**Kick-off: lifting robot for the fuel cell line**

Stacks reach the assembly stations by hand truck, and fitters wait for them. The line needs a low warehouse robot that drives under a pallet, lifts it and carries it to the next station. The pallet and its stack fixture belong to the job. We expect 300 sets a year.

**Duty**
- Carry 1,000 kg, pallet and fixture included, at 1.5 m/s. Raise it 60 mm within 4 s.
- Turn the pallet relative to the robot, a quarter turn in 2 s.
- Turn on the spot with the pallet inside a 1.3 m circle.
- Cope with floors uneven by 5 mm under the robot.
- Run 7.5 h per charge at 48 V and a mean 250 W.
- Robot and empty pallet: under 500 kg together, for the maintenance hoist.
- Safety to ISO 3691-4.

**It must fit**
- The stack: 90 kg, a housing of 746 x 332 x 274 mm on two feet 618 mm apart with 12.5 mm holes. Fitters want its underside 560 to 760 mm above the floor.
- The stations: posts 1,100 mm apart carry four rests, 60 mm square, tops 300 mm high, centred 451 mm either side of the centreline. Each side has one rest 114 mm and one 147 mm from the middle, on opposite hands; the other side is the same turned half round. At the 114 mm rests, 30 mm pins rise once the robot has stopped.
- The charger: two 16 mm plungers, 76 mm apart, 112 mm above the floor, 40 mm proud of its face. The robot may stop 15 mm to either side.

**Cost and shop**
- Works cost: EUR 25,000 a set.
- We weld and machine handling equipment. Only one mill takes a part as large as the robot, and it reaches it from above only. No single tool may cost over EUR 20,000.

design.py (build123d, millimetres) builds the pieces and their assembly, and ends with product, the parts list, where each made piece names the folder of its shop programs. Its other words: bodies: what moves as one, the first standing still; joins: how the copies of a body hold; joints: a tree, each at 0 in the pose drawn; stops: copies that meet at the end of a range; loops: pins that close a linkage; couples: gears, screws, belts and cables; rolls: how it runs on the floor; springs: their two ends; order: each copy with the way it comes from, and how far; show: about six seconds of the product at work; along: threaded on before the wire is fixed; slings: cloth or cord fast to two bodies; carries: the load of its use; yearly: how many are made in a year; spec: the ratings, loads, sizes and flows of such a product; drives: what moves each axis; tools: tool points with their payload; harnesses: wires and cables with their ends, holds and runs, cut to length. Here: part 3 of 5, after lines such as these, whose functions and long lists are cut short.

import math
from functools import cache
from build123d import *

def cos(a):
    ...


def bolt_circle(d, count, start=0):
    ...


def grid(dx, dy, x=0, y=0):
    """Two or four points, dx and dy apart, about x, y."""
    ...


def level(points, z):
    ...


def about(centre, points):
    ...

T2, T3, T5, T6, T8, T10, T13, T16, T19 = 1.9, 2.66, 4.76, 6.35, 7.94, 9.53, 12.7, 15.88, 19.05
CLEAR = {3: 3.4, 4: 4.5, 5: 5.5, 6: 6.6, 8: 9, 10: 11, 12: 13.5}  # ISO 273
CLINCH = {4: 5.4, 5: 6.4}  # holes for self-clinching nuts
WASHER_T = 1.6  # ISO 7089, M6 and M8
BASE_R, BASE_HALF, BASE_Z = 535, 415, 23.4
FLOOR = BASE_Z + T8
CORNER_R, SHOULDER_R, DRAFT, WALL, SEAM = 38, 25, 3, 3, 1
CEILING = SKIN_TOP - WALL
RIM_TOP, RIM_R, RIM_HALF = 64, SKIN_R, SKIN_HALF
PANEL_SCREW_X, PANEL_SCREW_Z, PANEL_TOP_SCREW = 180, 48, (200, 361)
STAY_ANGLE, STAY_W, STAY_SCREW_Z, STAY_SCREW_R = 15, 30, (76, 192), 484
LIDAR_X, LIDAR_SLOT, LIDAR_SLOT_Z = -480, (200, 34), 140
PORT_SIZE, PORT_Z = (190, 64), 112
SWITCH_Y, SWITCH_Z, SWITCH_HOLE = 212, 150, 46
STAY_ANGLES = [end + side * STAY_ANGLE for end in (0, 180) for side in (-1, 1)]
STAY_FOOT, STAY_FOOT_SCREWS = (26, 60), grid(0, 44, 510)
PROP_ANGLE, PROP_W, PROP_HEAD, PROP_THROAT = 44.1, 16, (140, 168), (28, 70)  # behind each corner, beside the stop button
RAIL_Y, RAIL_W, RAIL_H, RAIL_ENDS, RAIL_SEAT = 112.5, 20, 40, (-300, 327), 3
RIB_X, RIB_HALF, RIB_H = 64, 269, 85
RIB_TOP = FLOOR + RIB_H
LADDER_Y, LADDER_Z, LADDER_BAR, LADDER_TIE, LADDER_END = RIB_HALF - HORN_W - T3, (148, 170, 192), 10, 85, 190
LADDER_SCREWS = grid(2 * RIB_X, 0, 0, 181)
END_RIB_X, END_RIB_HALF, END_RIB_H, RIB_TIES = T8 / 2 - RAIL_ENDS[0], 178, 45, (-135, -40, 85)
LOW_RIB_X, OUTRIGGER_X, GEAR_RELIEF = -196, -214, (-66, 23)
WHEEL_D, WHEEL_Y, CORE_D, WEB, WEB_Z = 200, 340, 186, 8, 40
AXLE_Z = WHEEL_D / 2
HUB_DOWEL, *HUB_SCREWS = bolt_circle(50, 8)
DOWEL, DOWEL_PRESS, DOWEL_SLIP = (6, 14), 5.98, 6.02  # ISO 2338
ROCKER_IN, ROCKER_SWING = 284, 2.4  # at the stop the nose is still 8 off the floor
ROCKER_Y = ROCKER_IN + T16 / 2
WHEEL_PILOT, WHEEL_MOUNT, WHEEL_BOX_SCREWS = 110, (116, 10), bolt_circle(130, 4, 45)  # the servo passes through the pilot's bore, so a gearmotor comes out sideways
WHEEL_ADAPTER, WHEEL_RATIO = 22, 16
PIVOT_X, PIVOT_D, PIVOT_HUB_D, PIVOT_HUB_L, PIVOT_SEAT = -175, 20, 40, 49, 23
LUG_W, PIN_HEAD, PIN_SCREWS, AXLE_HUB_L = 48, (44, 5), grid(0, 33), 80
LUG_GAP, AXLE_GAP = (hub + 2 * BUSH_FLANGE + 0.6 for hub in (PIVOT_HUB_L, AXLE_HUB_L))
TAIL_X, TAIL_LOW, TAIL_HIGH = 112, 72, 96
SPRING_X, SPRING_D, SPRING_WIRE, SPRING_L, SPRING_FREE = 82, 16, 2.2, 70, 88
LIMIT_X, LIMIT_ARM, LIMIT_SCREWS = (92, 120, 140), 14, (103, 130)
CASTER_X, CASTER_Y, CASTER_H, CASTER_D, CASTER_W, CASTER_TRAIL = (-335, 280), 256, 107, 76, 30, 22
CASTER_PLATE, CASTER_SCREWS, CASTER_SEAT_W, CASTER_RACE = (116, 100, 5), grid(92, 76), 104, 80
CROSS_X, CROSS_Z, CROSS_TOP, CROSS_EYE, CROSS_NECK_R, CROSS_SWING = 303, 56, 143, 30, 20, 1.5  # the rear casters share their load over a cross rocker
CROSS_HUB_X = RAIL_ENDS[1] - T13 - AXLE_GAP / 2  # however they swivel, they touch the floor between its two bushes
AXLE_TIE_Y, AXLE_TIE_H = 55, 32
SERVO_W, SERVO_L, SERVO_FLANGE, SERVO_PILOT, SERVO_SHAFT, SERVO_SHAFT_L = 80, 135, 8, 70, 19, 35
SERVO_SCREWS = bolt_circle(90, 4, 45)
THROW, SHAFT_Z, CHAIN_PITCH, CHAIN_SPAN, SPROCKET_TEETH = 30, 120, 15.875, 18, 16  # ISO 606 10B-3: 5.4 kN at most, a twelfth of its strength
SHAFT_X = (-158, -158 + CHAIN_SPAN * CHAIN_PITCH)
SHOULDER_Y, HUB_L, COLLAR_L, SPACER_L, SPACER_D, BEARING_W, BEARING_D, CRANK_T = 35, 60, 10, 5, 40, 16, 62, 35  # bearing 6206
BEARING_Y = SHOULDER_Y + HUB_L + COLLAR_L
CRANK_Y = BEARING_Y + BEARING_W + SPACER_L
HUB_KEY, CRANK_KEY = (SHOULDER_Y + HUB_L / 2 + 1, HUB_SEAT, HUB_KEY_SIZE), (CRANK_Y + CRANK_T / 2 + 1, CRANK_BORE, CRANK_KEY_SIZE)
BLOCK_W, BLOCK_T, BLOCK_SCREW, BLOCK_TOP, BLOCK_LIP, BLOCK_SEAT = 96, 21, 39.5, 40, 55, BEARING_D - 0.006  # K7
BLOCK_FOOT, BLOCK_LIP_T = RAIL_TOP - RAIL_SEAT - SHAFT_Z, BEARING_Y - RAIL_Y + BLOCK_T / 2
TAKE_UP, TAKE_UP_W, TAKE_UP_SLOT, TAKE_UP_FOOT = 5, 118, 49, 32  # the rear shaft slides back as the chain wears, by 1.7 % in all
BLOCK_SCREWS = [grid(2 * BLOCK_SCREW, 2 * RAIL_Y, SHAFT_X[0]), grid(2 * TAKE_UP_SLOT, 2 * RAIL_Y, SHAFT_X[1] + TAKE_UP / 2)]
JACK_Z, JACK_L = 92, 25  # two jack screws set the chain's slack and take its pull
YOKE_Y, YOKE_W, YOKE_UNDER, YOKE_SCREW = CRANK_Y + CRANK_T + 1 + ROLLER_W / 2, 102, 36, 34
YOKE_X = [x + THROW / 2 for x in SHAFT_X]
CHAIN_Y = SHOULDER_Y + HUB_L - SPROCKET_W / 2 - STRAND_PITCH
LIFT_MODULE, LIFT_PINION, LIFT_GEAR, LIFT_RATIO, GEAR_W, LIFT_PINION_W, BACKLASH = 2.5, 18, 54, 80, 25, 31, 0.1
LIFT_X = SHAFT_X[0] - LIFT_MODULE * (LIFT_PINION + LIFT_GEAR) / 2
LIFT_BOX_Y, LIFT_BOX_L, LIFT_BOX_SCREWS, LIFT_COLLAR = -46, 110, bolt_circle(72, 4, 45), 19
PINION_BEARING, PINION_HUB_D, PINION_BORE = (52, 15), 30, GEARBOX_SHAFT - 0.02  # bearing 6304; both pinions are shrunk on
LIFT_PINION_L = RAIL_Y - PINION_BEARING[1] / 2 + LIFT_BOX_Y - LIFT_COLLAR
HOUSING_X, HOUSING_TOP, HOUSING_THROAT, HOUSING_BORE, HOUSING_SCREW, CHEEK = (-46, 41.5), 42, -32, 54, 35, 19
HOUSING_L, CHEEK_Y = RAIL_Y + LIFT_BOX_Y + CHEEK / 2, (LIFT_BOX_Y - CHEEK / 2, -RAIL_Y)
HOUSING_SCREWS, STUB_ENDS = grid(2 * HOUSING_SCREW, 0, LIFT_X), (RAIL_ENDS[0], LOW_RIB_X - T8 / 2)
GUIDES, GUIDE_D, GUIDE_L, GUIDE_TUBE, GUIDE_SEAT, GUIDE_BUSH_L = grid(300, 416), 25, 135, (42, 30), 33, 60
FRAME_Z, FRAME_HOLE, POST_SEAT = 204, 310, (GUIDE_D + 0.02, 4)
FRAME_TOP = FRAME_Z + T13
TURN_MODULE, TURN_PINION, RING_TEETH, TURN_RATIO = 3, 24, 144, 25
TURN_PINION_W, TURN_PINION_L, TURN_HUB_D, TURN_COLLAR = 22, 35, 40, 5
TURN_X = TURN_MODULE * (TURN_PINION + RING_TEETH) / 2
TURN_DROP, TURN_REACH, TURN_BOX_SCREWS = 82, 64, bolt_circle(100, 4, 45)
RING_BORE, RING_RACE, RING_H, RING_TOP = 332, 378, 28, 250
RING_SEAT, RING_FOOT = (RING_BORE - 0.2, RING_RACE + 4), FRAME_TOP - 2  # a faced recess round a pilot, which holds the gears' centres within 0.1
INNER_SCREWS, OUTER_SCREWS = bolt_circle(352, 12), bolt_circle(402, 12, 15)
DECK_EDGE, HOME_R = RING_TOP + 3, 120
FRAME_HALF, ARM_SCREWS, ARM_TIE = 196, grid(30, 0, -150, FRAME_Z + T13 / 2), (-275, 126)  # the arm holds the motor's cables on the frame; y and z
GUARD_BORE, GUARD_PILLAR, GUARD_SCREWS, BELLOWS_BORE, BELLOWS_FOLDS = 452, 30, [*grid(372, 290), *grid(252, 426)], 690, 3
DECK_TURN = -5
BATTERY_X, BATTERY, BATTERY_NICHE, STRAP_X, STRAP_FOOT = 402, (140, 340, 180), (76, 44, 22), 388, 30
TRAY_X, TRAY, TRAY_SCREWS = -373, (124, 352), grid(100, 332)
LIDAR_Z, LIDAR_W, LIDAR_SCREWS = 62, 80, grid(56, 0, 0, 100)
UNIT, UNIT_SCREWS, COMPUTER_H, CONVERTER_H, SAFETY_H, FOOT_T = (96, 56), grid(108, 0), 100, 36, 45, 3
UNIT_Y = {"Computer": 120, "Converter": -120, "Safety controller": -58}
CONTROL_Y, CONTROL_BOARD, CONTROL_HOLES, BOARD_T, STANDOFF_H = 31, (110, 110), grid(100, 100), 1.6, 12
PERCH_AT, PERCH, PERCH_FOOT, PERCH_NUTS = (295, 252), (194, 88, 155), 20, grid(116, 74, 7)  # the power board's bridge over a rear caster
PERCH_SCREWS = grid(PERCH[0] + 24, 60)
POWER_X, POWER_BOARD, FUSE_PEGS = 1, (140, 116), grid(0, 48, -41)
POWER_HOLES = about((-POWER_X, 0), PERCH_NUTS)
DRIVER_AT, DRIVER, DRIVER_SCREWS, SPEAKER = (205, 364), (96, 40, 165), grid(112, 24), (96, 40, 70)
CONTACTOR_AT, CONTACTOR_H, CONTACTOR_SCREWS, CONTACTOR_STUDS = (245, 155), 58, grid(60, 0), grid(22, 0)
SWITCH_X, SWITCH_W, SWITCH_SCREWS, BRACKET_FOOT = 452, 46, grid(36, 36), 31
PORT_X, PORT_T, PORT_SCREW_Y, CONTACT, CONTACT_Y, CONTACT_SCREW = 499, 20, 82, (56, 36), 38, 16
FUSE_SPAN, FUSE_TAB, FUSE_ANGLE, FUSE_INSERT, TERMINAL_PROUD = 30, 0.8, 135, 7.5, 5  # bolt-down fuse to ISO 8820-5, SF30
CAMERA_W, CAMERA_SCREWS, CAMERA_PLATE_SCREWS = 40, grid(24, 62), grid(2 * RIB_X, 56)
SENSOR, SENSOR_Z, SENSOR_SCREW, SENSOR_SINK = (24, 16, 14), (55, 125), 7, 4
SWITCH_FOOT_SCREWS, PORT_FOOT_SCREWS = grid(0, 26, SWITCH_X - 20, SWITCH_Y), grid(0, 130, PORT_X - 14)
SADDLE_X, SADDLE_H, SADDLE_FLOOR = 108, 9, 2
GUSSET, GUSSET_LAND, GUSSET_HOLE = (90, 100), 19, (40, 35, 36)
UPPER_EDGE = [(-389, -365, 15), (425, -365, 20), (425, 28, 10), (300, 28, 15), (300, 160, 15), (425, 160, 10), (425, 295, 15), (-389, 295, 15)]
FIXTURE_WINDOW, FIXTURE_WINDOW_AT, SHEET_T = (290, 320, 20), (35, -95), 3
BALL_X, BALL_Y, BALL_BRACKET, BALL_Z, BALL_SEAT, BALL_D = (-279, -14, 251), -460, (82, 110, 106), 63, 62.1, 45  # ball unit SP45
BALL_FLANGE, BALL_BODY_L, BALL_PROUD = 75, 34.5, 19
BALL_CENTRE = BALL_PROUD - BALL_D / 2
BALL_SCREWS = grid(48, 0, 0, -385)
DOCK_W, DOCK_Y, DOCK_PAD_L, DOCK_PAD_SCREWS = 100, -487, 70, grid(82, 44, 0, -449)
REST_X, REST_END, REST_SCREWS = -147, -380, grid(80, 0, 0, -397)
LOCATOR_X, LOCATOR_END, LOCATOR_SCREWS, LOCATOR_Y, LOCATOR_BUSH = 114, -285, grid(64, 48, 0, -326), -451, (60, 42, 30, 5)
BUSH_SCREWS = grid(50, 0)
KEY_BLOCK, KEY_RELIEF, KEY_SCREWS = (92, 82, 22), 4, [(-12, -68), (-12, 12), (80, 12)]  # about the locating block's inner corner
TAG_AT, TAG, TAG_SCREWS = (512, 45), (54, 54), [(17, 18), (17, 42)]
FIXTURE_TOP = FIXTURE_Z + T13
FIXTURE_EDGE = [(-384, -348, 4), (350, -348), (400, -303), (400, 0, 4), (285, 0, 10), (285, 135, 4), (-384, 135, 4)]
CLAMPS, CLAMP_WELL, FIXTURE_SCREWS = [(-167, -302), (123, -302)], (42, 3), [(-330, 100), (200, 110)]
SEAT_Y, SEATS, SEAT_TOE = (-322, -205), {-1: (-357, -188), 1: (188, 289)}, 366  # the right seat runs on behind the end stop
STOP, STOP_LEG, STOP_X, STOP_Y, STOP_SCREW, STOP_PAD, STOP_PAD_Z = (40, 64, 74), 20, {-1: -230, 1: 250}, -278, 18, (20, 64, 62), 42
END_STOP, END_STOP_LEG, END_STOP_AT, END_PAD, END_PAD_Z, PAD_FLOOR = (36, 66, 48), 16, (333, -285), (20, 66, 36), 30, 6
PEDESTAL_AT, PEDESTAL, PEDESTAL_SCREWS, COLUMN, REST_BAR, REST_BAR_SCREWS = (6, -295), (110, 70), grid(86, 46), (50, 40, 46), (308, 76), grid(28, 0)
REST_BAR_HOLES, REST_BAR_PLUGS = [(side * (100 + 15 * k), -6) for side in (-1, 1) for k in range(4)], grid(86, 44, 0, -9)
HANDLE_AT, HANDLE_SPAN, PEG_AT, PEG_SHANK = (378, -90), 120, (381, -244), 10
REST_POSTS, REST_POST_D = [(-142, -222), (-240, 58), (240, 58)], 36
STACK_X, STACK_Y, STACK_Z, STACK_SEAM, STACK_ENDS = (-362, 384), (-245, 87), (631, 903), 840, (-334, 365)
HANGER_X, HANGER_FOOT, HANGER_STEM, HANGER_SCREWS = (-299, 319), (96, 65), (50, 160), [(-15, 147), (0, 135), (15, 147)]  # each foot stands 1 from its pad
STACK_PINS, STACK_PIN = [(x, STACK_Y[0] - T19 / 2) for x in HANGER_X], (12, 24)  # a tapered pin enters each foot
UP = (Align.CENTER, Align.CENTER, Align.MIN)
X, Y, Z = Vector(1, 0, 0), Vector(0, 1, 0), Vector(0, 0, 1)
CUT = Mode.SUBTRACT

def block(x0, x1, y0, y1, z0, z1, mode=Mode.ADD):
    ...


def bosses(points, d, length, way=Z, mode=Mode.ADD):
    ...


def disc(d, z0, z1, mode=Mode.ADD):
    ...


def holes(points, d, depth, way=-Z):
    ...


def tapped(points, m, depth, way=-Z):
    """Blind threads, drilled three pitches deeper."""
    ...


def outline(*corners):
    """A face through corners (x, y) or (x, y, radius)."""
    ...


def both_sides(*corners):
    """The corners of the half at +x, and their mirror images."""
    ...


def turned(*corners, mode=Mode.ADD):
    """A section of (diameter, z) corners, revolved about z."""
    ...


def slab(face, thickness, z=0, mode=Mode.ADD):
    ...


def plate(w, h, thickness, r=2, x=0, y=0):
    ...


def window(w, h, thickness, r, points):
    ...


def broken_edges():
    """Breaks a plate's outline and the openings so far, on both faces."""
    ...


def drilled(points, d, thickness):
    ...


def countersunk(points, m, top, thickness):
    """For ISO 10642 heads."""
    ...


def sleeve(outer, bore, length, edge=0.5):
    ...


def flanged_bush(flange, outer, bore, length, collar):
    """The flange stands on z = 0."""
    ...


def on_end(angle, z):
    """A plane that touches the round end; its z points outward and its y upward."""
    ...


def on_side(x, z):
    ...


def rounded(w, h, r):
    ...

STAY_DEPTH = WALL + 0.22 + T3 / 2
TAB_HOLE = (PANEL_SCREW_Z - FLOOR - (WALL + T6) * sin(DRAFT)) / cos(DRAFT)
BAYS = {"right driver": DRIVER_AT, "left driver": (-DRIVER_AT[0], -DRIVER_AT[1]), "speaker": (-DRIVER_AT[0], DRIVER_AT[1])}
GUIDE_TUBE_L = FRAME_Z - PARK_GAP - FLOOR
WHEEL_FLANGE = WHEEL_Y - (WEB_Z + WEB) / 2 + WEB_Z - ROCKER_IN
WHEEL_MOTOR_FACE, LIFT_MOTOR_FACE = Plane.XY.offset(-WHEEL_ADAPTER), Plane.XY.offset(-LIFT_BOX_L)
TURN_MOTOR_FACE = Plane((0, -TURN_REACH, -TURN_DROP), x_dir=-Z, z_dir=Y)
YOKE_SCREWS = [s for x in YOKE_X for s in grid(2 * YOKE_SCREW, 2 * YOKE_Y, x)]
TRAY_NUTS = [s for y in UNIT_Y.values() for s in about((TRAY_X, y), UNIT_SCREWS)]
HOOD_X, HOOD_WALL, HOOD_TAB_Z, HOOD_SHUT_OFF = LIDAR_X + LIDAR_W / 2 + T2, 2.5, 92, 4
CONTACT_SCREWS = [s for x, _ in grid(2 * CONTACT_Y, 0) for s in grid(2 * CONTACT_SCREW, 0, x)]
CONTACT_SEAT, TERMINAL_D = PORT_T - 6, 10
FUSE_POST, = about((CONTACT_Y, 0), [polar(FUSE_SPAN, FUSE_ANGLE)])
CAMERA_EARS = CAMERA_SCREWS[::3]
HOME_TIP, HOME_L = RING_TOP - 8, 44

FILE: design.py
def make_gusset():
    with BuildPart() as p:
        slab(outline((0, 0), (GUSSET[0], 0), (GUSSET[0], GUSSET_LAND), (GUSSET_LAND, GUSSET[1]), (0, GUSSET[1])), T10)
        drilled([GUSSET_HOLE[1:]], GUSSET_HOLE[0], T10)
    return p.part


def make_upper_deck():
    with BuildPart() as p:
        slab(outline(*UPPER_EDGE), T16)
        broken_edges()
        drilled([*CLAMPS, *FIXTURE_SCREWS], 10, T16)
    return p.part


def make_insulating_sheet():
    with BuildPart() as p:
        slab(outline(*UPPER_EDGE), SHEET_T)
        drilled([*CLAMPS, *FIXTURE_SCREWS], CLEAR[10], SHEET_T)
    return p.part


def make_ball_upright():
    with BuildPart() as p:
        block(-BALL_BRACKET[0] / 2, BALL_BRACKET[0] / 2, 0, BALL_BRACKET[2], 0, T19)
        drilled([(0, BALL_Z)], BALL_SEAT, T19)
    return p.part


def make_ball_foot():
    with BuildPart() as p:
        block(-BALL_BRACKET[0] / 2, BALL_BRACKET[0] / 2, BALL_Y + T19, BALL_Y + BALL_BRACKET[1], 0, T19)
        with BuildSketch():
            with Locations(*about((0, -8), BALL_SCREWS)):
                SlotCenterToCenter(20, CLEAR[8], rotation=90)
        extrude(amount=T19, mode=CUT)
    return p.part


def make_ball_housing():
    with BuildPart() as p:
        turned((0, -BALL_BODY_L), (BALL_SEAT - 0.1, -BALL_BODY_L, 8), (BALL_SEAT - 0.1, 0), (BALL_FLANGE, 0), (BALL_FLANGE, 3), (72, 4), (63, 4), (63, 2.5), (61, 2.5), (61, 8, 2.5), (44, 9), (0, 9))
        with Locations((0, 0, BALL_CENTRE)):
            Sphere(BALL_D / 2, mode=CUT)
    return p.part


def make_ball():
    with BuildPart() as p:
        Sphere(BALL_D / 2 - 0.05)
    return p.part


def docking_block(end, screws):
    block(-DOCK_W / 2, DOCK_W / 2, DOCK_Y, end, 0, T19)
    drilled(screws, CLEAR[8], T19)
    drilled(DOCK_PAD_SCREWS, CLEAR[6], T19)
    drilled(grid(DOCK_W - 18, 0, 0, LOCATOR_Y), 6.2, T19)


def make_rest_block():
    with BuildPart() as p:
        docking_block(REST_END, REST_SCREWS)
    return p.part


def make_locating_block():
    flange, seat, _, collar = LOCATOR_BUSH
    with BuildPart() as p:
        docking_block(LOCATOR_END, LOCATOR_SCREWS)
        with Locations((0, LOCATOR_Y, T19)):
            CounterBoreHole(seat / 2, flange / 2 + 0.25, collar, T19)
        drilled(about((0, LOCATOR_Y), BUSH_SCREWS), 4, T19)
    return p.part


def docking_pad():
    block(-DOCK_W / 2, DOCK_W / 2, DOCK_Y, DOCK_Y + DOCK_PAD_L, 0, T19)
    drilled(DOCK_PAD_SCREWS, 6, T19)


def make_rest_pad():
    with BuildPart() as p:
        docking_pad()
    return p.part


def make_locating_pad():
    with BuildPart() as p:
        docking_pad()
        drilled([(0, LOCATOR_Y)], LOCATOR_BUSH[2] + 4, T19)
    return p.part


def make_locating_bush():
    flange, seat, bore, collar = LOCATOR_BUSH
    with BuildPart() as p:
        flanged_bush(flange, seat + 0.07, bore, T19 - collar - 1, collar)
        drilled(BUSH_SCREWS, CLEAR[4], collar)
    return p.part


def make_key_block():
    """An angle that bears on two sides of the locating block, relieved between its lands."""
    across, along, leg = KEY_BLOCK
    with BuildPart() as p:
        slab(outline((0, 0), (0, -along, 2), (-leg, -along, 2), (-leg, leg, 2), (across, leg, 2), (across, 0, 2)), T19)
        window(2 * KEY_RELIEF, 56, T19, 2, [(0, -34)])
        window(44, 2 * KEY_RELIEF, T19, 2, [(50, 0)])
        drilled(KEY_SCREWS, CLEAR[8], T19)
        drilled([(KEY_SCREWS[0][0], -12)], 6.2, T19)
    return p.part


def make_tag_holder():
    with BuildPart() as p:
        block(-TAG[0] / 2, TAG[0] / 2, 0, TAG[1], 0, T10)
        drilled(TAG_SCREWS, 5, T10)
    return p.part


def make_tag_plate():
    with BuildPart() as p:
        plate(TAG[0], TAG[1] - 8, T2, 2, 0, TAG[1] / 2 + 4)
        drilled(TAG_SCREWS, CLEAR[5], T2)
    return p.part


# ---------------------------------------------------------------- fixture
def stop_screws(size, leg):
    return grid(0, 2 * STOP_SCREW, -(size[0] + leg) / 2)


def seat_screws(side):
    return [(STOP_X[side] + side * x, STOP_Y + y) for x, y in stop_screws(STOP, STOP_LEG)]

END_STOP_SCREWS = [(END_STOP_AT[0] + y, END_STOP_AT[1] + x) for x, y in stop_screws(END_STOP, END_STOP_LEG)]
HANDLE_SCREWS = about(HANDLE_AT, grid(0, HANDLE_SPAN))


def make_fixture_plate():
    with BuildPart() as p:
        slab(outline(*FIXTURE_EDGE), T13)
        window(*FIXTURE_WINDOW[:2], T13, FIXTURE_WINDOW[2], [FIXTURE_WINDOW_AT])
        broken_edges()
        drilled([*CLAMPS, *FIXTURE_SCREWS], CLEAR[10], T13)
        drilled([*seat_screws(-1), *seat_screws(1), *END_STOP_SCREWS], 6, T13)
        drilled(about(PEDESTAL_AT, PEDESTAL_SCREWS), 8, T13)
        drilled([PEG_AT], PEG_SHANK, T13)
        holes(level(CLAMPS, T13), *CLAMP_WELL)
        with Locations(*[Plane((x, y, 0), z_dir=-Z) for x, y in (*REST_POSTS, *HANDLE_SCREWS)]):
            CounterSinkHole(CLEAR[8] / 2, 1.12 * 8, T13, 90)
    return p.part


def seat_plate(side):
    block(*SEATS[side], *SEAT_Y, 0, T19)
    drilled(seat_screws(side), CLEAR[6], T19)
    drilled([STACK_PINS[side > 0]], PEG_SHANK, T19)


def make_left_seat():
    with BuildPart() as p:
        seat_plate(-1)
    return p.part


def make_right_seat():
    with BuildPart() as p:
        block(SEATS[1][0], SEAT_TOE, END_STOP_AT[1] + END_PAD[0] + 0.5, SEAT_Y[1], 0, T19)
        seat_plate(1)
    return p.part


def stop_angle(size, leg, pad_z):
    """Its pad lies on x = 0."""
    length, width, height = size
    extrude(Plane.XZ * outline((0, 0), (0, height), (-leg, height), (-leg, leg), (-length, leg), (-length, 0)), width / 2, both=True)
    drilled(stop_screws(size, leg), CLEAR[6], leg)
    holes([(0, y, pad_z) for y in (-STOP_SCREW, STOP_SCREW)], 6, leg, -X)


def make_side_stop():
    with BuildPart() as p:
        stop_angle(STOP, STOP_LEG, STOP_PAD_Z)
    return p.part


def make_end_stop():
    with BuildPart() as p:
        stop_angle(END_STOP, END_STOP_LEG, END_PAD_Z)
        holes([(0, y, END_PAD_Z) for y in (-STOP_SCREW / 3, STOP_SCREW / 3)], 7, END_STOP_LEG, -X)
    return p.part


def stop_pad(size):
    thickness, width, height = size
    plate(width, height, thickness, 5)
    with Locations(*level(grid(2 * STOP_SCREW, 0), thickness)):
        CounterBoreHole(CLEAR[6] / 2, 6.5, thickness - PAD_FLOOR, thickness)


def make_side_stop_pad():
    with BuildPart() as p:
        stop_pad(STOP_PAD)
        chamfer(p.faces().sort_by(Axis.Z)[-1].outer_wire().edges(), 3)
    return p.part


def make_end_stop_pad():
    with BuildPart() as p:
        stop_pad(END_PAD)
    return p.part


def make_pedestal_base():
    with BuildPart() as p:
        plate(*PEDESTAL, T16)
        drilled(PEDESTAL_SCREWS, CLEAR[8], T16)
    return p.part


def make_pedestal_column():
    with BuildPart() as p:
        Box(*COLUMN, align=UP)
        tapped(level(REST_BAR_SCREWS, COLUMN[2]), 8, 13)
    return p.part


def make_pedestal_wing():
    with BuildPart() as p:
        slab(outline((0, 0), (60, 0), (60, -6), (0, -28)), T10)
    return p.part


def make_rest_bar():
    with BuildPart() as p:
        plate(*REST_BAR, T16, 2, 0, -6)
        drilled([*REST_BAR_HOLES, *REST_BAR_PLUGS], 6, T16)
        broken_edges()
        countersunk(REST_BAR_SCREWS, 8, T16, T16)
    return p.part


REST_POST_H = STACK_Z[0] - FIXTURE_TOP


def make_rest_post():
    with BuildPart() as p:
        disc(REST_POST_D, -REST_POST_H, 0)
        chamfer(p.edges().filter_by(GeomType.CIRCLE), 1)
        tapped([(0, 0, 0)], 8, 20)
    return p.part


def make_peg():
    shank = PEG_SHANK + 0.04
    with BuildPart() as p:
        turned((0, -11), (shank - 1, -11), (shank, -10), (shank, 0), (13, 0), (13, 14), (8, 16), (8, 22), (4, 27), (0, 27))
    return p.part


def make_stack_pin():
    shank, d, length = PEG_SHANK + 0.04, *STACK_PIN
    with BuildPart() as p:
        turned((0, -18), (shank - 1, -18), (shank, -17), (shank, 0), (d, 0), (d, length - 10), (d - 7, length), (0, length))
    return p.part


def make_fixture_clamp():
    with BuildPart() as p:
        turned((0, -28), (10, -28), (10, 0), (34, 0), (34, 8), (24, 10), (0, 10))
        slab(Rot(0, 0, 50) * rounded(36, 16, 6), 13, 10)
    return p.part


def make_handle():
    half = HANDLE_SPAN / 2
    with BuildPart() as p:
        extrude(Plane.YZ * outline(*both_sides((half - 16, 36, 8), (half - 12, 0), (half + 16, 0), (half + 6, 52, 14))), 13, both=True)
        holes(level(grid(0, HANDLE_SPAN), 0), 8, 20, Z)
    return p.part


# ---------------------------------------------------------------- cargo: its outside only
STACK_VALVE, STACK_PLUG, STACK_LID = (-267, 866), (-174, -262, 785), (12, 740)


def make_stack():
    (x0, x1), (y0, y1), (z0, z1), (left, right) = STACK_X, STACK_Y, STACK_Z, STACK_ENDS
    rows = [(654, 693), (700, 737), (745, 787), (795, 829)]
    cells = [(*column, *row) for column in ((-307, -252), (-244, -205), (-197, -180)) for row in (*rows[:2], (745, 829))]
    cells += [(*column, *row) for column in ((208, 227), (235, 276), (284, 344)) for row in rows]
    far_cells = [(x, x + 55, *row) for x in range(-172, 190, 63) for row in rows]
    studs = [(292, 883), (312, 854), (278, 823), (-90, 874), (-262, 890), (-213, 684), (-250, 778)]
    pips = [(231, 791), (319, 791), (231, 741), (319, 741), (-298, 738)]
    lid_bolts = about(STACK_LID, [(x, z) for x in range(-180, 181, 90) for z in (-90, 90)] + [(184, 0)])
    side = lambda depth: Plane.XZ.offset(-y0 - depth)
    with BuildPart() as p:
        extrude(Plane.YZ.offset(left) * Pos((y0 + y1) / 2, (z0 + z1 - 4) / 2) * rounded(y1 - y0, z1 - z0 - 4, 8), right - left)
        for x, end in ((left, x0), (right, x1)):  # end plates
            extrude(Plane.YZ.offset(x) * Pos((y0 + y1) / 2, (z0 + z1 + 2) / 2) * rounded(y1 - y0 - 2, z1 - z0 + 2, 14), end - x)
        for y, way in ((y0, 1), (y1, -1)):  # ribbed sides
            with BuildSketch(Plane.XZ.offset(-y)):
                for a, b, low, high in cells + far_cells * (way < 0):
                    with Locations(((a + b) / 2, (low + high) / 2)):
                        RectangleRounded(b - a, high - low, 3)
                for a, b in ((-312, -198), (-163, 187), (219, 356)):
                    with Locations(((a + b) / 2, STACK_SEAM + 50)):
                        Rectangle(b - a, 78)
                with Locations(*[(x, STACK_SEAM + 36) for x in (-86, -4, 23, 99, 292)]):
                    Trapezoid(10, 52, 86, mode=CUT)
                with Locations(*[(x, 826) for x in (-303, -209, 252, 340)]):  # bosses of the top's bolts
                    RectangleRounded(14, 32, 5, mode=CUT)
            extrude(amount=-way * 11, mode=CUT)
            block(left, right, y, y + way, STACK_SEAM - 0.5, STACK_SEAM + 0.5, CUT)
            top_bolts = [(x, y + way * 7, STACK_SEAM + 11) for x in (-298, -207, -51, 53, 155, 253, 330)]
            bosses(top_bolts, 13, 8)
            bosses(top_bolts, 9, 14)
        extrude(side(0) * Pos(STACK_LID[0] + 2, STACK_LID[1]) * rounded(380, 197, 8), 4)  # side lid
        extrude(side(-4) * Pos(*STACK_LID) * rounded(352, 164, 14), 37)
        fillet(p.faces().sort_by(Axis.Y)[0].edges(), 11)
        bosses([(x, y0 - 4, z) for x, z in lid_bolts], 13, 1.5, -Y)
        bosses([(x, y0 - 4, z) for x, z in lid_bolts], 10, 7, -Y)
        holes([(x, y0 - 11, z) for x, z in lid_bolts], 5, 3, Y)
        extrude(Plane.YZ.offset(STACK_PLUG[0]) * Pos(*STACK_PLUG[1:]) * Pos(0, 6) * rounded(30, 44, 8), 10)  # the plug's flange
        bosses([(x, y0 + 11, z) for x, z in studs], 21, 24, -Y)
        holes([(x, y0 - 13, z) for x, z in studs], 8, 14, Y)
        bosses([(x, y0 + 11, z) for x, z in pips], 12, 14, -Y)
        holes([(x, y0 - 3, z) for x, z in pips], 5, 10, Y)
        extrude(side(14) * Pos(-190, z0 - 1) * rounded(22, 28, 10), 13)  # lug and pad under the lid
        extrude(side(30) * Pos(170, z0 + 2) * rounded(56, 12, 2), 29)
        holes([(x, y0, z) for x, z in ((373, 787), (350, 663), (-324, 812), (-328, 732), (-346, 887), (-355, 666), (-355, 655), (-190, 625))], 6, 12, Y)
        holes([(348, y0 + 11, 858)], 6, 12, Y)
        extrude(side(11) * Pos(*STACK_VALVE) * rounded(52, 14, 6), 20)  # vent valve
        extrude(side(11) * Pos(*STACK_VALVE) * rounded(28, 24, 6), 34)
        bosses([(x, y0 - 9, z) for x, z in grid(40, 0, *STACK_VALVE)], 8, 4, -Y)
        bosses([(STACK_VALVE[0], y0 - 14, STACK_VALVE[1])], 13, 34, -Z)
        for x in HANGER_X:  # mounting brackets
            seat = Plane((x, y0, FIXTURE_TOP + T19), x_dir=X, z_dir=-Y)
            (foot, ledge), (stem, top) = HANGER_FOOT, HANGER_STEM
            extrude(seat * outline(*both_sides((foot / 2, 0, 6), (foot / 2, ledge, 3), (stem / 2, ledge, 4), (stem / 2, top, 6))), T19)
            bosses([seat.from_local_coords(s) for s in level(HANGER_SCREWS, T19)], 13, 8, -Y)
            holes([seat.from_local_coords(s) for s in level(HANGER_SCREWS, T19 + 8)], 6.5, 4, Y)
        holes(level(STACK_PINS, FIXTURE_TOP + T19), STACK_PIN[0] + 0.5, STACK_PIN[1] + 4, Z)
        middle = (y0 + y1) / 2, (z0 + z1) / 2
        for x, way in ((x0, -1), (x1, 1)):  # lattice and bolts of the end plates
            with BuildSketch(Plane.YZ.offset(x)):
                with Locations(*[(middle[0] + 36 * i, middle[1] + 36 * j) for i in range(-3, 4) for j in range(-2, 3) if (i + j) % 2]):
                    Rectangle(43, 43, rotation=45)
            extrude(amount=-way * 10, mode=CUT)
            rim = [*grid(304, 60), *grid(304, 170), *grid(290, 250), *grid(170, 250), *grid(56, 250)]
            bosses([(x, y, z) for y, z in about(middle, rim)], 13, 10, way * X)
    return p.part


def make_stack_cap():
    with BuildPart() as p:
        turned((0, 0), (22, 0), (22, -7), (17, -8), (17, -13, 2), (0, -13))
    return p.part


def make_stack_plug():
    with BuildPart() as p:
        turned((0, 0), (25, 0), (25, 14), (20, 18), (20, 28, 3), (0, 28))
        slab(Pos(-20, 0) * rounded(24, 5, 2), 3, 1)  # the cap's tether
    return p.part


def make_stack_terminal():
    with BuildPart() as p:
        plate(9, 34, 44, 3)
    return p.part


# ---------------------------------------------------------------- standard parts
def hexagon(across, z0, z1, mode=Mode.ADD):
    slab(outline(*bolt_circle(across / cos(30), 6)), z1 - z0, z0, mode)


@cache
def make_screw(standard, m, length):
    with BuildPart() as p:
        if standard == "ISO4762":
            disc({3: 5.5, 4: 7, 5: 8.5, 6: 10, 8: 13, 10: 16}[m], 0, m)
            hexagon({3: 2.5, 4: 3, 5: 4, 6: 5, 8: 6, 10: 8}[m], 0.45 * m, m, CUT)
        elif standard == "ISO7380":
            head = {4: 7.6, 5: 9.5, 6: 10.5, 8: 14}[m]
            turned((0, 0), (head, 0), (head, 0.08 * m), (0.85 * head, 0.3 * m), (0.5 * head, 0.55 * m), (0, 0.55 * m))
            hexagon({4: 2.5, 5: 3, 6: 4, 8: 5}[m], 0.1 * m, m, CUT)
        elif standard == "ISO4017":
            hexagon({8: 13, 10: 16}[m], 0, {8: 5.3, 10: 6.4}[m])
        disc(m, -length, 0)
        if standard == "ISO10642":
            turned((0, 0), (2.24 * m, 0), (m, -0.62 * m), (0, -0.62 * m))
            hexagon(5, -3.5, 0, CUT)
    return p.part


def make_tapping_screw():
    with BuildPart() as p:
        turned((0, -9.5), (0.6, -9.5), (2.9, -7.2), (2.9, 0), (5.5, 0), (5.5, 1.4), (3.6, 2.4), (0, 2.4))
        block(-1.4, 1.4, -0.35, 0.35, 1, 3, CUT)
        block(-0.35, 0.35, -1.4, 1.4, 1, 3, CUT)
    return p.part


def make_washer():
    with BuildPart() as p:
        turned((8.4, 0), (16, 0), (16, WASHER_T), (8.4, WASHER_T))
    return p.part


def make_small_washer():
    with BuildPart() as p:
        turned((6.4, 0), (12, 0), (12, WASHER_T), (6.4, WASHER_T))
    return p.part


def make_end_washer():
    with BuildPart() as p:
        turned((6.4, 0), (28, 0), (28, 2), (6.4, 2))
    return p.part


def make_dowel():
    d, length = DOWEL
    with BuildPart() as p:
        disc(d, 0, length)
        chamfer(p.edges().filter_by(GeomType.CIRCLE), d / 10)
    return p.part


def make_standoff():
    with BuildPart() as p:
        turned((3, 0), (4.2, 0), (4.2, STANDOFF_H), (3, STANDOFF_H))
    return p.part


def make_pillar():
    with BuildPart() as p:
        hexagon(5.5, 0, STANDOFF_H)
        disc(3, -6, 0)
        holes([(0, 0, STANDOFF_H)], 3, 8)
    return p.part


def make_guard_pillar():
    with BuildPart() as p:
        hexagon(7, 0, GUARD_PILLAR)
        disc(4, -8, 0)
        holes([(0, 0, GUARD_PILLAR)], 4, 10)
    return p.part


def make_terminal_sleeve():
    with BuildPart() as p:
        sleeve(TERMINAL_D, 5.3, CONTACT_SEAT + TERMINAL_PROUD, 0.2)
    return p.part


def make_fuse_post():
    with BuildPart() as p:
        flanged_bush(TERMINAL_D, FUSE_INSERT, 5, 8, TERMINAL_PROUD)
    return p.part


def clinch_nut(m, body):
    turned((m, -0.9), (CLINCH[m], -0.9), (CLINCH[m], 0), (body, 0), (body, 2), (m, 2))


def make_clinch_nut():
    with BuildPart() as p:
        clinch_nut(5, 8.7)
    return p.part


def make_small_clinch_nut():
    with BuildPart() as p:
        clinch_nut(4, 7.9)
    return p.part


def nut(m, across, height):
    hexagon(across, 0, height)
    disc(m, 0, height, CUT)


def make_lock_nut():
    with BuildPart() as p:
        nut(8, 13, 6.8)
    return p.part


def make_sensor_nut():
    with BuildPart() as p:
        nut(12, 18, 6)
    return p.part


# ---------------------------------------------------------------- where each copy goes, in the order of assembly
PLACES, BODIES, JOINS, JOINTS, COUPLES, STOPS, DRIVES, SPRINGS, ROLLING = {}, {"chassis": []}, [], [], [], [], [], [], []
ORDER = [[]]
HALVES = [Rot(0, 0, 0), Rot(0, 0, 180)]
SIDES = {-1: "left", 1: "right"}
# Cap screws are class 12.9, the others 10.9; cover screws have a nylon patch, the rest in steel and aluminium thread locker
SCREWS = {"Cap screw": "ISO4762", "Button screw": "ISO7380", "Countersunk screw": "ISO10642", "Hex bolt": "ISO4017"}


def facing(point, way, x_dir=None):
    return Plane(origin=point, z_dir=way, x_dir=x_dir).location


def upright(x, y, z, thickness):
    """A flat piece that stands along x, with its middle at y."""
    return facing((x, y + thickness / 2, z), -Y, X)


def crosswise(x, z, thickness):
    return facing((x - thickness / 2, 0, z), X, Y)


def spots(points, z, frame=Location(), flip=False):
    return [frame * Pos(x, y, z) * Rot(180 * flip, 0, 0) for x, y in points]


def place_of(copy):
    piece, _, number = copy.rpartition("-")
    return PLACES[piece][int(number) - 1]


def axis_of(place):
    return place.z_axis.direction


def copies(piece, places, body="chassis"):
    known = PLACES.setdefault(piece, [])
    names = [f"{piece}-{len(known) + k + 1}" for k in range(len(places))]
    known += places
    BODIES.setdefault(body, []).extend(names)
    return names


def step(names, way=Z, travel=250, then=None):
    move = {"path": [list(move) for move in (way * travel, *then)]} if then else {"from": [round(v, 6) for v in way], "travel": travel}
    ORDER[-1].append({"put": names, **move} if ORDER[-1] else {"put": names})


def fit(piece, place, body="chassis", way=Z, travel=250, **joins):
    """One copy, put on in a step of its own; joins are given as kind=[other copies]."""
    name, = copies(piece, [place], body)
    step([name], way, travel)
    JOINS.extend([name, other, kind] for kind, others in joins.items() for other in others)
    return name


def unit(parts, way=Z, travel=250):
    """The parts of one bought unit, as (piece, place, body)."""
    names = [copies(piece, [place], body)[0] for piece, place, body in parts]
    step(names, way, travel)
    return names


def screws(kind, m, length, places, body="chassis", sunk=0, then=None):
    names = copies(f"{kind} M{m}x{length}", places, body)
    step(names, axis_of(places[0]), length + sunk + 2, then)
    return names


def washers(places, body="chassis"):
    """Puts M6 washers on plastic, and gives the places of their screws."""
    step(copies("Small washer", places, body), axis_of(places[0]), 20)
    return [place * Pos(0, 0, WASHER_T) for place in places]


def clinch(piece, sheet, places):
    for place in places:
        fit(piece, place, way=axis_of(place), travel=10, press=[sheet])


def aside():
    ORDER.append([])


def bring(group, way=Z, travel=250, then=None):
    steps = ORDER.pop()
    step(["@" + group], way, travel, then)
    ORDER[-1].insert(-1, {"group": group, "steps": steps})


def hinge(name, on, at, axis, **more):
    JOINTS.append({"name": name, "type": "hinge", "on": on, "moves": name, "at": list(at), "axis": list(axis), **more})


def gearmotor(name, kind, place, motor_face, on, output, ratio, spin=0):
    """A reducer with its servo, built aside. The rotor turns ratio times for one turn of the joint named output."""
    rotor, motor = name + " rotor", place * motor_face.location
    _, shaft, sun = unit([(f"{kind} reducer", place, on), (f"{kind} reducer output", place * Rot(0, 0, spin), output), (f"{kind} reducer input", motor, rotor)])
    stator, magnet = unit([("Servo stator", motor, on), ("Servo rotor", motor, rotor)], -axis_of(motor), 50)
    screws("Cap screw", 6, 20, spots(SERVO_SCREWS, -SERVO_FLANGE, motor, True), on)
    JOINS.append([sun, magnet, "press"])  # a keyed push fit, H7 on k6
    hinge(rotor, on, motor.position, axis_of(motor))
    COUPLES.append({"follows": rotor, "drive": output, "ratio": ratio, "between": [sun, shaft], "unit": True})
    return [stator, magnet]


def shaft_end(place, body):
    fit("End washer", place, body, axis_of(place), 5)
    screws("Button screw", 6, 16, [place * Pos(0, 0, 2)], body)


def dowel(face, body, into):
    fit("Dowel", face * Pos(0, 0, -DOWEL[1] / 2), body, axis_of(face), DOWEL[1], press=[into])


def pivot_hub(piece, length, centre, way, body, arm):
    """The hub is reamed after welding, and takes a dry bush at each end."""
    hub = fit(piece, facing(centre - way * length / 2, way), body, way, weld=[arm])
    for out in (-way, way):
        fit("Pivot bush", facing(centre + out * length / 2, out), body, out, 30, press=[hub])


def pivot_pin(piece, gap, centre, out, x_dir):
    pin = facing(centre + out * (gap / 2 + T13), out, x_dir)
    fit(piece, pin, way=out, travel=gap + 3 * T13)
    screws("Cap screw", 5, 16, spots(PIN_SCREWS, PIN_HEAD[1], pin))


def stays(angles):
    seats = [on_end(0, z).location * Pos(0, 0, -STAY_DEPTH * cos(DRAFT) - T3 / 2) for z in STAY_SCREW_Z] + [Pos(STAY_SCREW_R, 0, CEILING - T3)]
    for angle in angles:
        place = Rot(0, 0, angle)
        aside()
        clinch("Clinch nut", fit("Cover stay", place), [place * seat * Rot(180, 0, 0) for seat in seats])
        bring(f"stay at {angle}")
        screws("Cap screw", 5, 8, spots(STAY_FOOT_SCREWS, FLOOR + T3, place))


def caster(name, x, y, on):
    place, wheels = Pos(x, y), name + " wheels"
    axle = place * facing((CASTER_TRAIL, 0, CASTER_D / 2), Y)
    parts = unit([("Caster plate", place, on), ("Caster fork", place, name), ("Caster wheels", axle, wheels)], -Z, 100)
    for side in SIDES:
        pair = [(u, v) for u, v in CASTER_SCREWS if v * side > 0]
        screws("Hex bolt", 10, 16, spots(pair, CASTER_H - CASTER_PLATE[2], place, True), on, then=[side * 30 * Y - 5 * X, 200 * Z])
    hinge(name, on, (x, y, CASTER_H), Z)
    hinge(wheels, name, axle.position, Y)
    ROLLING.append([wheels, parts[2]])


# The chassis is MIG welded in a jig; its seats and guide tubes are machined afterwards, all from above.
# The three forks for the pins are welded and reamed in line beforehand, on the bench, and go into the jig on mandrels
base = fit("Base plate", Pos(0, 0, BASE_Z))
rails = [fit("Rail", Pos(0, side * RAIL_Y, FLOOR + RAIL_H / 2), weld=[base]) for side in SIDES]
ribs = [fit("Cross rib", crosswise(x, FLOOR, T8), weld=[base, *rails]) for x in (-RIB_X, RIB_X)]
front_rib = fit("Front rib", crosswise(-END_RIB_X, FLOOR, T8), weld=[base, *rails])
low_rib = fit("Low rib", crosswise(LOW_RIB_X, FLOOR, T8), weld=[base, *rails])
stub_rail = fit("Stub rail", Pos(0, CHEEK_Y[0], FLOOR + RAIL_H / 2), weld=[base, front_rib, low_rib])
for side in SIDES:
    outrigger = fit("Outrigger", Pos(OUTRIGGER_X, 0) * HALVES[side < 0] * crosswise(0, FLOOR, T8), weld=[base, rails[side > 0]])
    aside()
    foot = fit("Pivot foot", Pos(0, 0, FLOOR) if side > 0 else Pos(0, 0, FLOOR + T16) * Rot(180, 0, 0), weld=[base, ribs[0], outrigger])
    for _, y in grid(0, LUG_GAP + T13, 0, side * ROCKER_Y):
        fit("Pivot lug", upright(PIVOT_X, y, AXLE_Z, T13), weld=[foot])
    bring(f"{SIDES[side]} fork")
aside()
rear_ribs = [crosswise(x, FLOOR, T13) for x, _ in grid(AXLE_GAP + T13, 0, CROSS_HUB_X)]
rear_rib = fit("Rear rib", rear_ribs[0], weld=[base, *rails])
axle_ties = [fit("Axle tie", upright(CROSS_HUB_X, side * AXLE_TIE_Y, FLOOR, T8), weld=[rear_rib]) for side in SIDES]
fit("Rear rib", rear_ribs[1], weld=[*axle_ties, base, *rails])
bring("rear fork")
tubes = [fit("Guide tube", place, weld=[base]) for place in spots(GUIDES, FLOOR)]
fit("Battery tray", Pos(BATTERY_X, 0), weld=[base])
rims = [fit("Rim", half, weld=[base]) for half in HALVES]
for half in HALVES:
    for side in SIDES:
        fit("Cover prop", half * Rot(0, 0, side * PROP_ANGLE) * upright(0, 0, 0, T10), weld=[base])
        fit("Panel tab", half * on_side(side * PANEL_SCREW_X, PANEL_SCREW_Z).location * Pos(0, -TAB_HOLE, -WALL - T6), weld=[base])
for tube in tubes:
    fit("Guide bush", place_of(tube) * Pos(0, 0, GUIDE_TUBE_L - GUIDE_BUSH_L), press=[tube])
for z in SENSOR_Z:
    seat = facing((-RIB_X - T8 / 2, -YOKE_Y, z), -X, Y)
    fit("Lift sensor", seat, way=-X, travel=20)
    screws("Cap screw", 3, 16, spots(grid(2 * SENSOR_SCREW, 0), SENSOR[2] - SENSOR_SINK, seat), sunk=SENSOR_SINK, then=[200 * Z])
sensor_mount = fit("Tie mount", Pos(-118, -251, FLOOR + T16), glue=["Pivot foot-1"])
inner_mount, trunk_mount = [fit("Tie mount", Pos(x, y, FLOOR) * Rot(0, 0, angle), glue=[base]) for x, y, angle in ((163, 266, -75), (-246, 208, 40))]

# Cross rocker with the rear casters: the chassis stands on three pins
cross_pivot = Vector(CROSS_HUB_X, 0, CROSS_Z)
hinge("cross rocker", "chassis", cross_pivot, X, range=[-CROSS_SWING, CROSS_SWING])
aside()
beam = fit("Cross rocker", crosswise(CROSS_X, 0, T16), "cross rocker")
for place in spots(grid(0, 2 * CASTER_Y, CASTER_X[1]), CASTER_H):
    fit("Caster shelf", place, "cross rocker", -Z, weld=[beam])
pivot_hub("Axle hub", AXLE_HUB_L, cross_pivot, X, "cross rocker", beam)
for side, word in SIDES.items():
    caster(f"rear {word} caster", CASTER_X[1], side * CASTER_Y, "cross rocker")
    STOPS.append({"joint": "cross rocker", "at": -side * CROSS_SWING, "between": [beam, rails[side > 0]]})
bring("rear axle")
pivot_pin("Axle pin", AXLE_GAP, cross_pivot, -X, Z)

# Lift drive: gearmotor and housing lift off their dowels as one, ahead of the frame and the slewing ring
hinge("crank", "chassis", (SHAFT_X[0], 0, SHAFT_Z), -Y, range=[0, 180])
hinge("rear crank", "chassis", (SHAFT_X[1], 0, SHAFT_Z), -Y)
hinge("lift pinion", "chassis", (LIFT_X, 0, SHAFT_Z), -Y)
lift_box = facing((LIFT_X, LIFT_BOX_Y, SHAFT_Z), -Y, X)
for y, rail in zip(CHEEK_Y, (stub_rail, rails[0])):
    dowel(Pos(LIFT_X, y, SHAFT_Z + BLOCK_FOOT), "chassis", rail)
aside()
lift_housing = fit("Lift housing", lift_box)
aside()
lift_motor = gearmotor("lift", "Lift", lift_box, LIFT_MOTOR_FACE, "chassis", "lift pinion", LIFT_RATIO)
bring("lift gearmotor", Y, 60)
screws("Button screw", 6, 30, spots(LIFT_BOX_SCREWS, CHEEK, lift_box), then=[150 * Z])
bring("lift drive")
screws("Cap screw", 8, 110, spots([(x, y) for x, _ in HOUSING_SCREWS for y in CHEEK_Y], SHAFT_Z + HOUSING_TOP))
DRIVES.append({"joint": "crank", "by": lift_motor, "rated": 350, "peak": 560, "speed": 75, "brake": True})  # the reducer's 120 N m x 3

# Rockers, each with its wheel drive and front caster
wheel_motors, wheel_mounts = {}, {}
for side, word in SIDES.items():
    rocker, wheel, out, pivot = f"{word} rocker", f"{word} wheel", side * Y, Vector(PIVOT_X, side * ROCKER_Y, AXLE_Z)
    hinge(rocker, "chassis", pivot, -Y, range=[-ROCKER_SWING, ROCKER_SWING])
    hinge(wheel, rocker, (0, side * WHEEL_Y, AXLE_Z), -Y)
    aside()
    arm = fit("Rocker", upright(0, side * ROCKER_Y, 0, T16), rocker)
    fit("Caster shelf", Pos(CASTER_X[0], side * CASTER_Y, CASTER_H), rocker, -Z, weld=[arm])
    pivot_hub("Rocker hub", PIVOT_HUB_L, pivot, Y, rocker, arm)
    caster(f"front {word} caster", CASTER_X[0], side * CASTER_Y, rocker)
    box = facing((0, side * ROCKER_IN, AXLE_Z), out, -side * X)
    aside()
    wheel_motors[side] = gearmotor(wheel, "Wheel", box, WHEEL_MOTOR_FACE, rocker, wheel, -side * WHEEL_RATIO)
    wheel_mounts[side] = fit("Tie mount", HALVES[side < 0] * Pos(11, 220, AXLE_Z + SERVO_W / 2) * Rot(0, 0, 50), rocker, travel=10, glue=wheel_motors[side][:1])
    bring(f"{word} gearmotor", out, 120, [-7 * Z, 80 * out])  # it dips to let the terminal box through
    screws("Cap screw", 8, 25, spots(WHEEL_BOX_SCREWS, T16 + WHEEL_MOUNT[1], box), rocker)
    dowel(box * Pos(*HUB_DOWEL, WHEEL_FLANGE), wheel, f"Wheel reducer output-{1 + (side > 0)}")
    aside()
    core = fit("Wheel core", box * Pos(0, 0, WHEEL_FLANGE - WEB_Z), wheel)
    tyre = fit("Tyre", place_of(core), wheel, out, overmould=[core])
    bring(f"{word} drive wheel", out, 80)
    screws("Cap screw", 6, 20, spots(HUB_SCREWS, WHEEL_FLANGE + WEB, box), wheel)
    spring = Pos(SPRING_X, side * ROCKER_Y, TAIL_HIGH)
    screws("Cap screw", 6, 10, [spring], rocker)  # its head centres the spring
    bring(f"{word} bogie")
    pivot_pin("Pivot pin", LUG_GAP, pivot, out, X)
    coil = fit("Rocker spring", spring)
    limit = fit("Limit block", upright(0, side * ROCKER_Y, 0, T19), way=X, travel=50)
    screws("Countersunk screw", 8, 16, spots([(x, side * ROCKER_Y) for x in LIMIT_SCREWS], BASE_Z, flip=True))
    screws("Hex bolt", 10, 55, [spring * Pos(0, 0, SPRING_L + LIMIT_ARM)])  # guides the spring
    SPRINGS.append({"copy": coil, "from": ["chassis", list(spring.position + Z * SPRING_L)], "to": [rocker, list(spring.position)]})
    STOPS += [{"joint": rocker, "at": swing, "between": [arm, limit]} for swing in (-ROCKER_SWING, ROCKER_SWING)]
    DRIVES.append({"joint": wheel, "by": wheel_motors[side], "rated": 35, "peak": 90, "speed": 1125, "brake": True})
    ROLLING.append([wheel, tyre])

saddle = fit("Tie saddle", Pos(SADDLE_X, -ROCKER_Y, TAIL_HIGH + SPRING_L + LIMIT_ARM) * Rot(0, 0, 130))
screws("Button screw", 4, 10, [place_of(saddle) * Pos(0, 0, SADDLE_FLOOR)])
LADDERS = {}
for side in SIDES:
    place = HALVES[side < 0] * upright(0, LADDER_Y + T3 / 2, 0, T3)
    LADDERS[side] = fit("Cable ladder", place)
    screws("Cap screw", 4, 10, spots(LADDER_SCREWS, T3, place), then=[200 * Z])

# Crankshafts: the keys look up when the cranks hang down, but for the gear's second key, which looks down
JOINTS.append({"name": "lift", "type": "slide", "on": "chassis", "moves": "lift", "at": [*GUIDES[0], FRAME_Z], "axis": [0, 0, 1], "range": [0, 2 * THROW]})
sprockets = []
for x, yoke_x, body, block_piece in zip(SHAFT_X, YOKE_X, ("crank", "rear crank"), ("Bearing block", "Takeup block")):
    aside()
    shaft = fit("Crankshaft", facing((x, 0, SHAFT_Z), Y, Z), body)
    for side, word in SIDES.items():
        out, roller = side * Y, f"{body} {word} roller"
        end = facing((x, 0, SHAFT_Z), out, Z)
        hub_key, crank_key = [Pos(d / 2 - depth, 0, y) for y, d, (*_, depth) in (HUB_KEY, CRANK_KEY)]
        hub_piece, key_ways = ("Sprocket", [Z]) if side > 0 else ("Lift gear", [Z, -Z]) if body == "crank" else ("Long spacer", [])
        for half, way in zip(HALVES, key_ways):
            fit("Hub key", end * half * hub_key, body, way, 20)
        hub = fit(hub_piece, end * Pos(0, 0, SHOULDER_Y), body, out, 130, press=[shaft] if key_ways else [])
        sprockets += [hub] * (side > 0)
        fit("Shoulder ring", end * Pos(0, 0, BEARING_Y - COLLAR_L), body, out, 100)
        housing = fit(block_piece, facing((x, side * (RAIL_Y - BLOCK_T / 2), SHAFT_Z), out, -side * X), "chassis", out, 100)
        inner, outer = unit([("Bearing inner", end * Pos(0, 0, BEARING_Y), body), ("Bearing outer", end * Pos(0, 0, BEARING_Y), "chassis")], out, 60)
        JOINS += [[inner, shaft, "press"], [outer, housing, "press"]]
        fit("Spacer", end * Pos(0, 0, CRANK_Y - SPACER_L), body, out, 60)
        fit("Crank key", end * crank_key, body, Z, 20)
        fit("Crank", end * Pos(0, 0, CRANK_Y), body, out, 40, press=[shaft])
        stud = end * Pos(-THROW, 0, CRANK_Y + CRANK_T)
        unit([("Follower stud", stud, body), ("Follower roller", stud, roller)], out, 40)  # screwed in by its hexagon socket, with thread locker
        hinge(roller, body, stud.position, Y)
        yoke = fit("Yoke", upright(yoke_x, side * YOKE_Y, SHAFT_Z - THROW, T16), "lift", out, 30)
        dowel(Pos(yoke_x, side * YOKE_Y, FRAME_Z), "lift", yoke)
    bring(body + "shaft")
screws("Cap screw", 8, 110, spots(BLOCK_SCREWS[0], SHAFT_Z + BLOCK_TOP))
step(copies("Washer", spots(BLOCK_SCREWS[1], SHAFT_Z + BLOCK_FOOT + TAKE_UP_FOOT)))
screws("Cap screw", 8, 50, spots(BLOCK_SCREWS[1], SHAFT_Z + BLOCK_FOOT + TAKE_UP_FOOT + WASHER_T))
for side, word in SIDES.items():
    aside()
    screws("Hex bolt", 8, JACK_L, [facing((SHAFT_X[1] - TAKE_UP_W / 2 - JACK_L, side * RAIL_Y, JACK_Z), -X, Z)])
    fit("Lock nut", facing((RIB_X - T8 / 2, side * RAIL_Y, JACK_Z), -X, Z), way=X, travel=JACK_L)
    bring(f"{word} jack screw", -X, JACK_L - 8, [200 * Z])

# The pinion goes in through its outer bearing's seat. Both gears have hardened teeth, and run in open-gear grease
lift_pinion = fit("Lift pinion", lift_box * Pos(0, 0, LIFT_COLLAR), "lift pinion", -Y, HOUSING_L - CHEEK + 2, press=["Lift reducer output-1"])
seat = lift_box * Pos(0, 0, LIFT_COLLAR + LIFT_PINION_L)
inner, outer = unit([("Pinion bearing inner", seat, "lift pinion"), ("Pinion bearing outer", seat, "chassis")], -Y, 30)

JOINS += [[inner, "Lift reducer output-1", "press"], [outer, lift_housing, "press"]]
shaft_end(seat * Pos(0, 0, PINION_BEARING[1]), "lift pinion")
chain = copies("Chain", [upright(SHAFT_X[0], CHAIN_Y, SHAFT_Z, 0)])
ORDER[-1].append({"put": chain, "in_place": "threaded"})
COUPLES += [{"follows": "lift pinion", "drive": "crank", "ratio": -LIFT_GEAR / LIFT_PINION, "between": [lift_pinion, "Lift gear-1"]},
            {"follows": "rear crank", "drive": "crank", "ratio": 1, "between": sprockets[::-1], "belt": chain[0]}]

# Cameras, back to back on the centre line
fit("Floor shade", Pos(0, 0, FLOOR), glue=[base])
aside()
fit("Camera plate", Pos(0, 0, RIB_TOP))
for seat in (Pos(0, 0, RIB_TOP + T3), Pos(0, 0, RIB_TOP) * Rot(180, 0, 0)):
    fit("Camera", seat, way=axis_of(seat))
    screws("Cap screw", 4, 10, spots(CAMERA_EARS, -T3, seat, True))
fit("Top shade", place_of("Camera-1"), glue=["Camera-1"])
bring("cameras")
screws("Cap screw", 4, 10, spots(CAMERA_PLATE_SCREWS, RIB_TOP + T3))

# Lift frame with the turntable's drive
DECK = Rot(0, 0, DECK_TURN)
hinge("turntable", "lift", (0, 0, RING_TOP), Z)
hinge("turn pinion", "lift", (TURN_X, 0, RING_TOP), Z)
turn_box, mesh = Pos(TURN_X, 0, FRAME_Z), 180 / TURN_PINION
aside()
frame = fit("Lift frame", Pos(0, 0, FRAME_Z), "lift")
for place in spots(GUIDES, FRAME_Z):
    fit("Guide post", place * Pos(0, 0, POST_SEAT[1]), "lift", -Z)
    screws("Cap screw", 10, 30, [place * Pos(0, 0, T13)], "lift")
cable_arm = fit("Cable arm", crosswise(FRAME_HALF + T3 / 2, 0, T3), "lift")
screws("Cap screw", 4, 10, spots(ARM_SCREWS, T3, place_of(cable_arm)), "lift")
frame_mount = fit("Tie mount", Pos(-178, -30, FRAME_Z) * Rot(0, 0, 160) * Rot(180, 0, 0), "lift", -Z, glue=[frame])
aside()
turn_motor = gearmotor("turn", "Turn", turn_box, TURN_MOTOR_FACE, "lift", "turn pinion", TURN_RATIO, mesh)
bring("turn gearmotor", -Z)
screws("Button screw", 6, 25, spots(TURN_BOX_SCREWS, T13, turn_box), "lift")
fit("Home sensor", Pos(-HOME_R, 0, HOME_TIP), "lift")
fit("Sensor nut", Pos(-HOME_R, 0, FRAME_TOP), "lift")
bring("frame")
screws("Countersunk screw", 8, 25, spots(YOKE_SCREWS, FRAME_TOP), "lift")
_, ring = unit([("Slewing inner", Location(), "lift"), ("Slewing gear", DECK, "turntable")])
screws("Cap screw", 8, 30, spots(INNER_SCREWS, RING_FOOT + RING_H - 9), "lift")
turn_pinion = fit("Turn pinion", turn_box * Pos(0, 0, TURN_COLLAR) * Rot(0, 0, mesh), "turn pinion", Z, TURN_PINION_L + 2, press=["Turn reducer output-1"])
shaft_end(place_of(turn_pinion) * Pos(0, 0, TURN_PINION_L), "turn pinion")
COUPLES.append({"follows": "turn pinion", "drive": "turntable", "ratio": -RING_TEETH / TURN_PINION, "between": [turn_pinion, ring]})
DRIVES.append({"joint": "turntable", "by": turn_motor, "rated": 320, "peak": 700, "speed": 120, "brake": True})

# Front tray: control board, computer, converter, safety controller and lidar
stays(STAY_ANGLES[2:])
TRAY_AT, CONTROL_AT = Pos(TRAY_X, 0, FLOOR), Pos(TRAY_X, CONTROL_Y, FLOOR)
aside()
tray = fit("Front tray", Location())
for place in spots(CONTROL_HOLES, 0, CONTROL_AT):
    fit("Standoff", place, way=-Z, travel=20, press=[tray])
clinch("Small clinch nut", tray, spots(TRAY_NUTS, FLOOR, flip=True))
fit("Lidar", Pos(LIDAR_X, 0, LIDAR_Z), way=-X)
fit("Lidar hood", Location())
screws("Button screw", 4, 10, [facing((HOOD_X + HOOD_WALL, y, z), X) for y, z in LIDAR_SCREWS])
fit("Control board", CONTROL_AT * Pos(0, 0, STANDOFF_H))
screws("Cap screw", 3, 8, spots(CONTROL_HOLES, STANDOFF_H + BOARD_T, CONTROL_AT))
for piece, y in UNIT_Y.items():
    screws("Cap screw", 4, 8, spots(UNIT_SCREWS, FOOT_T, place_of(fit(piece, TRAY_AT * Pos(0, y, T2)))))
bring("tray")
screws("Cap screw", 5, 8, spots(TRAY_SCREWS, T2, TRAY_AT))

# Drivers and supply
for piece, bay, half in (("Servo driver", "right driver", 0), ("Servo driver", "left driver", 1), ("Speaker", "speaker", 1)):
    screws("Cap screw", 5, 8, spots(DRIVER_SCREWS, FOOT_T, place_of(fit(piece, Pos(*BAYS[bay], FLOOR) * HALVES[half]))))
screws("Cap screw", 5, 8, spots(CONTACTOR_SCREWS, FOOT_T, place_of(fit("Contactor", Pos(*CONTACTOR_AT, FLOOR)))))
step(copies("Board bridge", [Pos(*PERCH_AT)]), Z, 130, [15 * X, 150 * Z])  # its foot passes the ladder's end
screws("Cap screw", 5, 8, spots(PERCH_SCREWS, FLOOR + T3, Pos(*PERCH_AT)))
POWER_AT = Pos(*PERCH_AT) * Pos(POWER_X, 0, PERCH[2])
step(copies("Pillar", spots(POWER_HOLES, 0, POWER_AT)))
fit("Power board", POWER_AT * Pos(0, 0, STANDOFF_H))
screws("Cap screw", 3, 8, spots(POWER_HOLES, STANDOFF_H + BOARD_T, POWER_AT))
SWITCH_AT = facing((SWITCH_X, SWITCH_Y, SWITCH_Z), X, Y)
fit("Switch bracket", Pos(0, SWITCH_Y))
screws("Cap screw", 5, 10, spots(SWITCH_FOOT_SCREWS, FLOOR + T5))
switch, knob = unit([("Main switch", SWITCH_AT, "chassis"), ("Switch knob", SWITCH_AT, "main switch")])
screws("Cap screw", 4, 10, spots(SWITCH_SCREWS, T5, SWITCH_AT))
hinge("main switch", "chassis", SWITCH_AT.position, X, range=[0, 90], holds_by=[switch, knob])

# The battery slides in over the rear rim, ahead of the port, the strap and the rear stays; it is charged in place
step(copies("Battery", [Pos(BATTERY_X, 0, FLOOR + T2)]), Z, RIM_TOP - FLOOR + 2, [250 * X])
PORT_AT = facing((PORT_X, 0, PORT_Z), X, Y)
aside()
fit("Port body", PORT_AT)
step(copies("Port contact", spots(grid(2 * CONTACT_Y, 0), CONTACT_SEAT, PORT_AT)), X, 20)
screws("Cap screw", 5, 20, spots(CONTACT_SCREWS, 0, PORT_AT, True))
step(copies("Terminal sleeve", spots(grid(2 * CONTACT_Y, 0), -TERMINAL_PROUD, PORT_AT)), -X, 25)  # each lug and the fuse are clamped through metal alone
fit("Fuse post", spots([FUSE_POST], 0, PORT_AT, True)[0], way=-X, travel=15, press=["Port body-1"])
fuse = PORT_AT * Pos(CONTACT_Y, 0, -TERMINAL_PROUD - FUSE_TAB) * Rot(0, 0, FUSE_ANGLE) * Pos(FUSE_SPAN / 2, 0)
fit("Charge fuse", fuse, way=-X, travel=15)
screws("Cap screw", 5, 25, spots([(-FUSE_SPAN / 2, 0)], 0, fuse, True))
port_screws = screws("Cap screw", 5, 25, spots([(-CONTACT_Y, 0)], -TERMINAL_PROUD, PORT_AT, True)) + screws("Cap screw", 5, 10, spots([(FUSE_SPAN / 2, 0)], 0, fuse, True))
fit("Port bracket", Location(), way=-X)
screws("Cap screw", 5, 20, spots(grid(2 * PORT_SCREW_Y, 0), -T3, PORT_AT, True))
bring("port")
screws("Cap screw", 5, 8, spots(PORT_FOOT_SCREWS, FLOOR + T3))
aside()
strap = fit("Battery strap", Pos(STRAP_X, 0) * Rot(0, 0, 90))
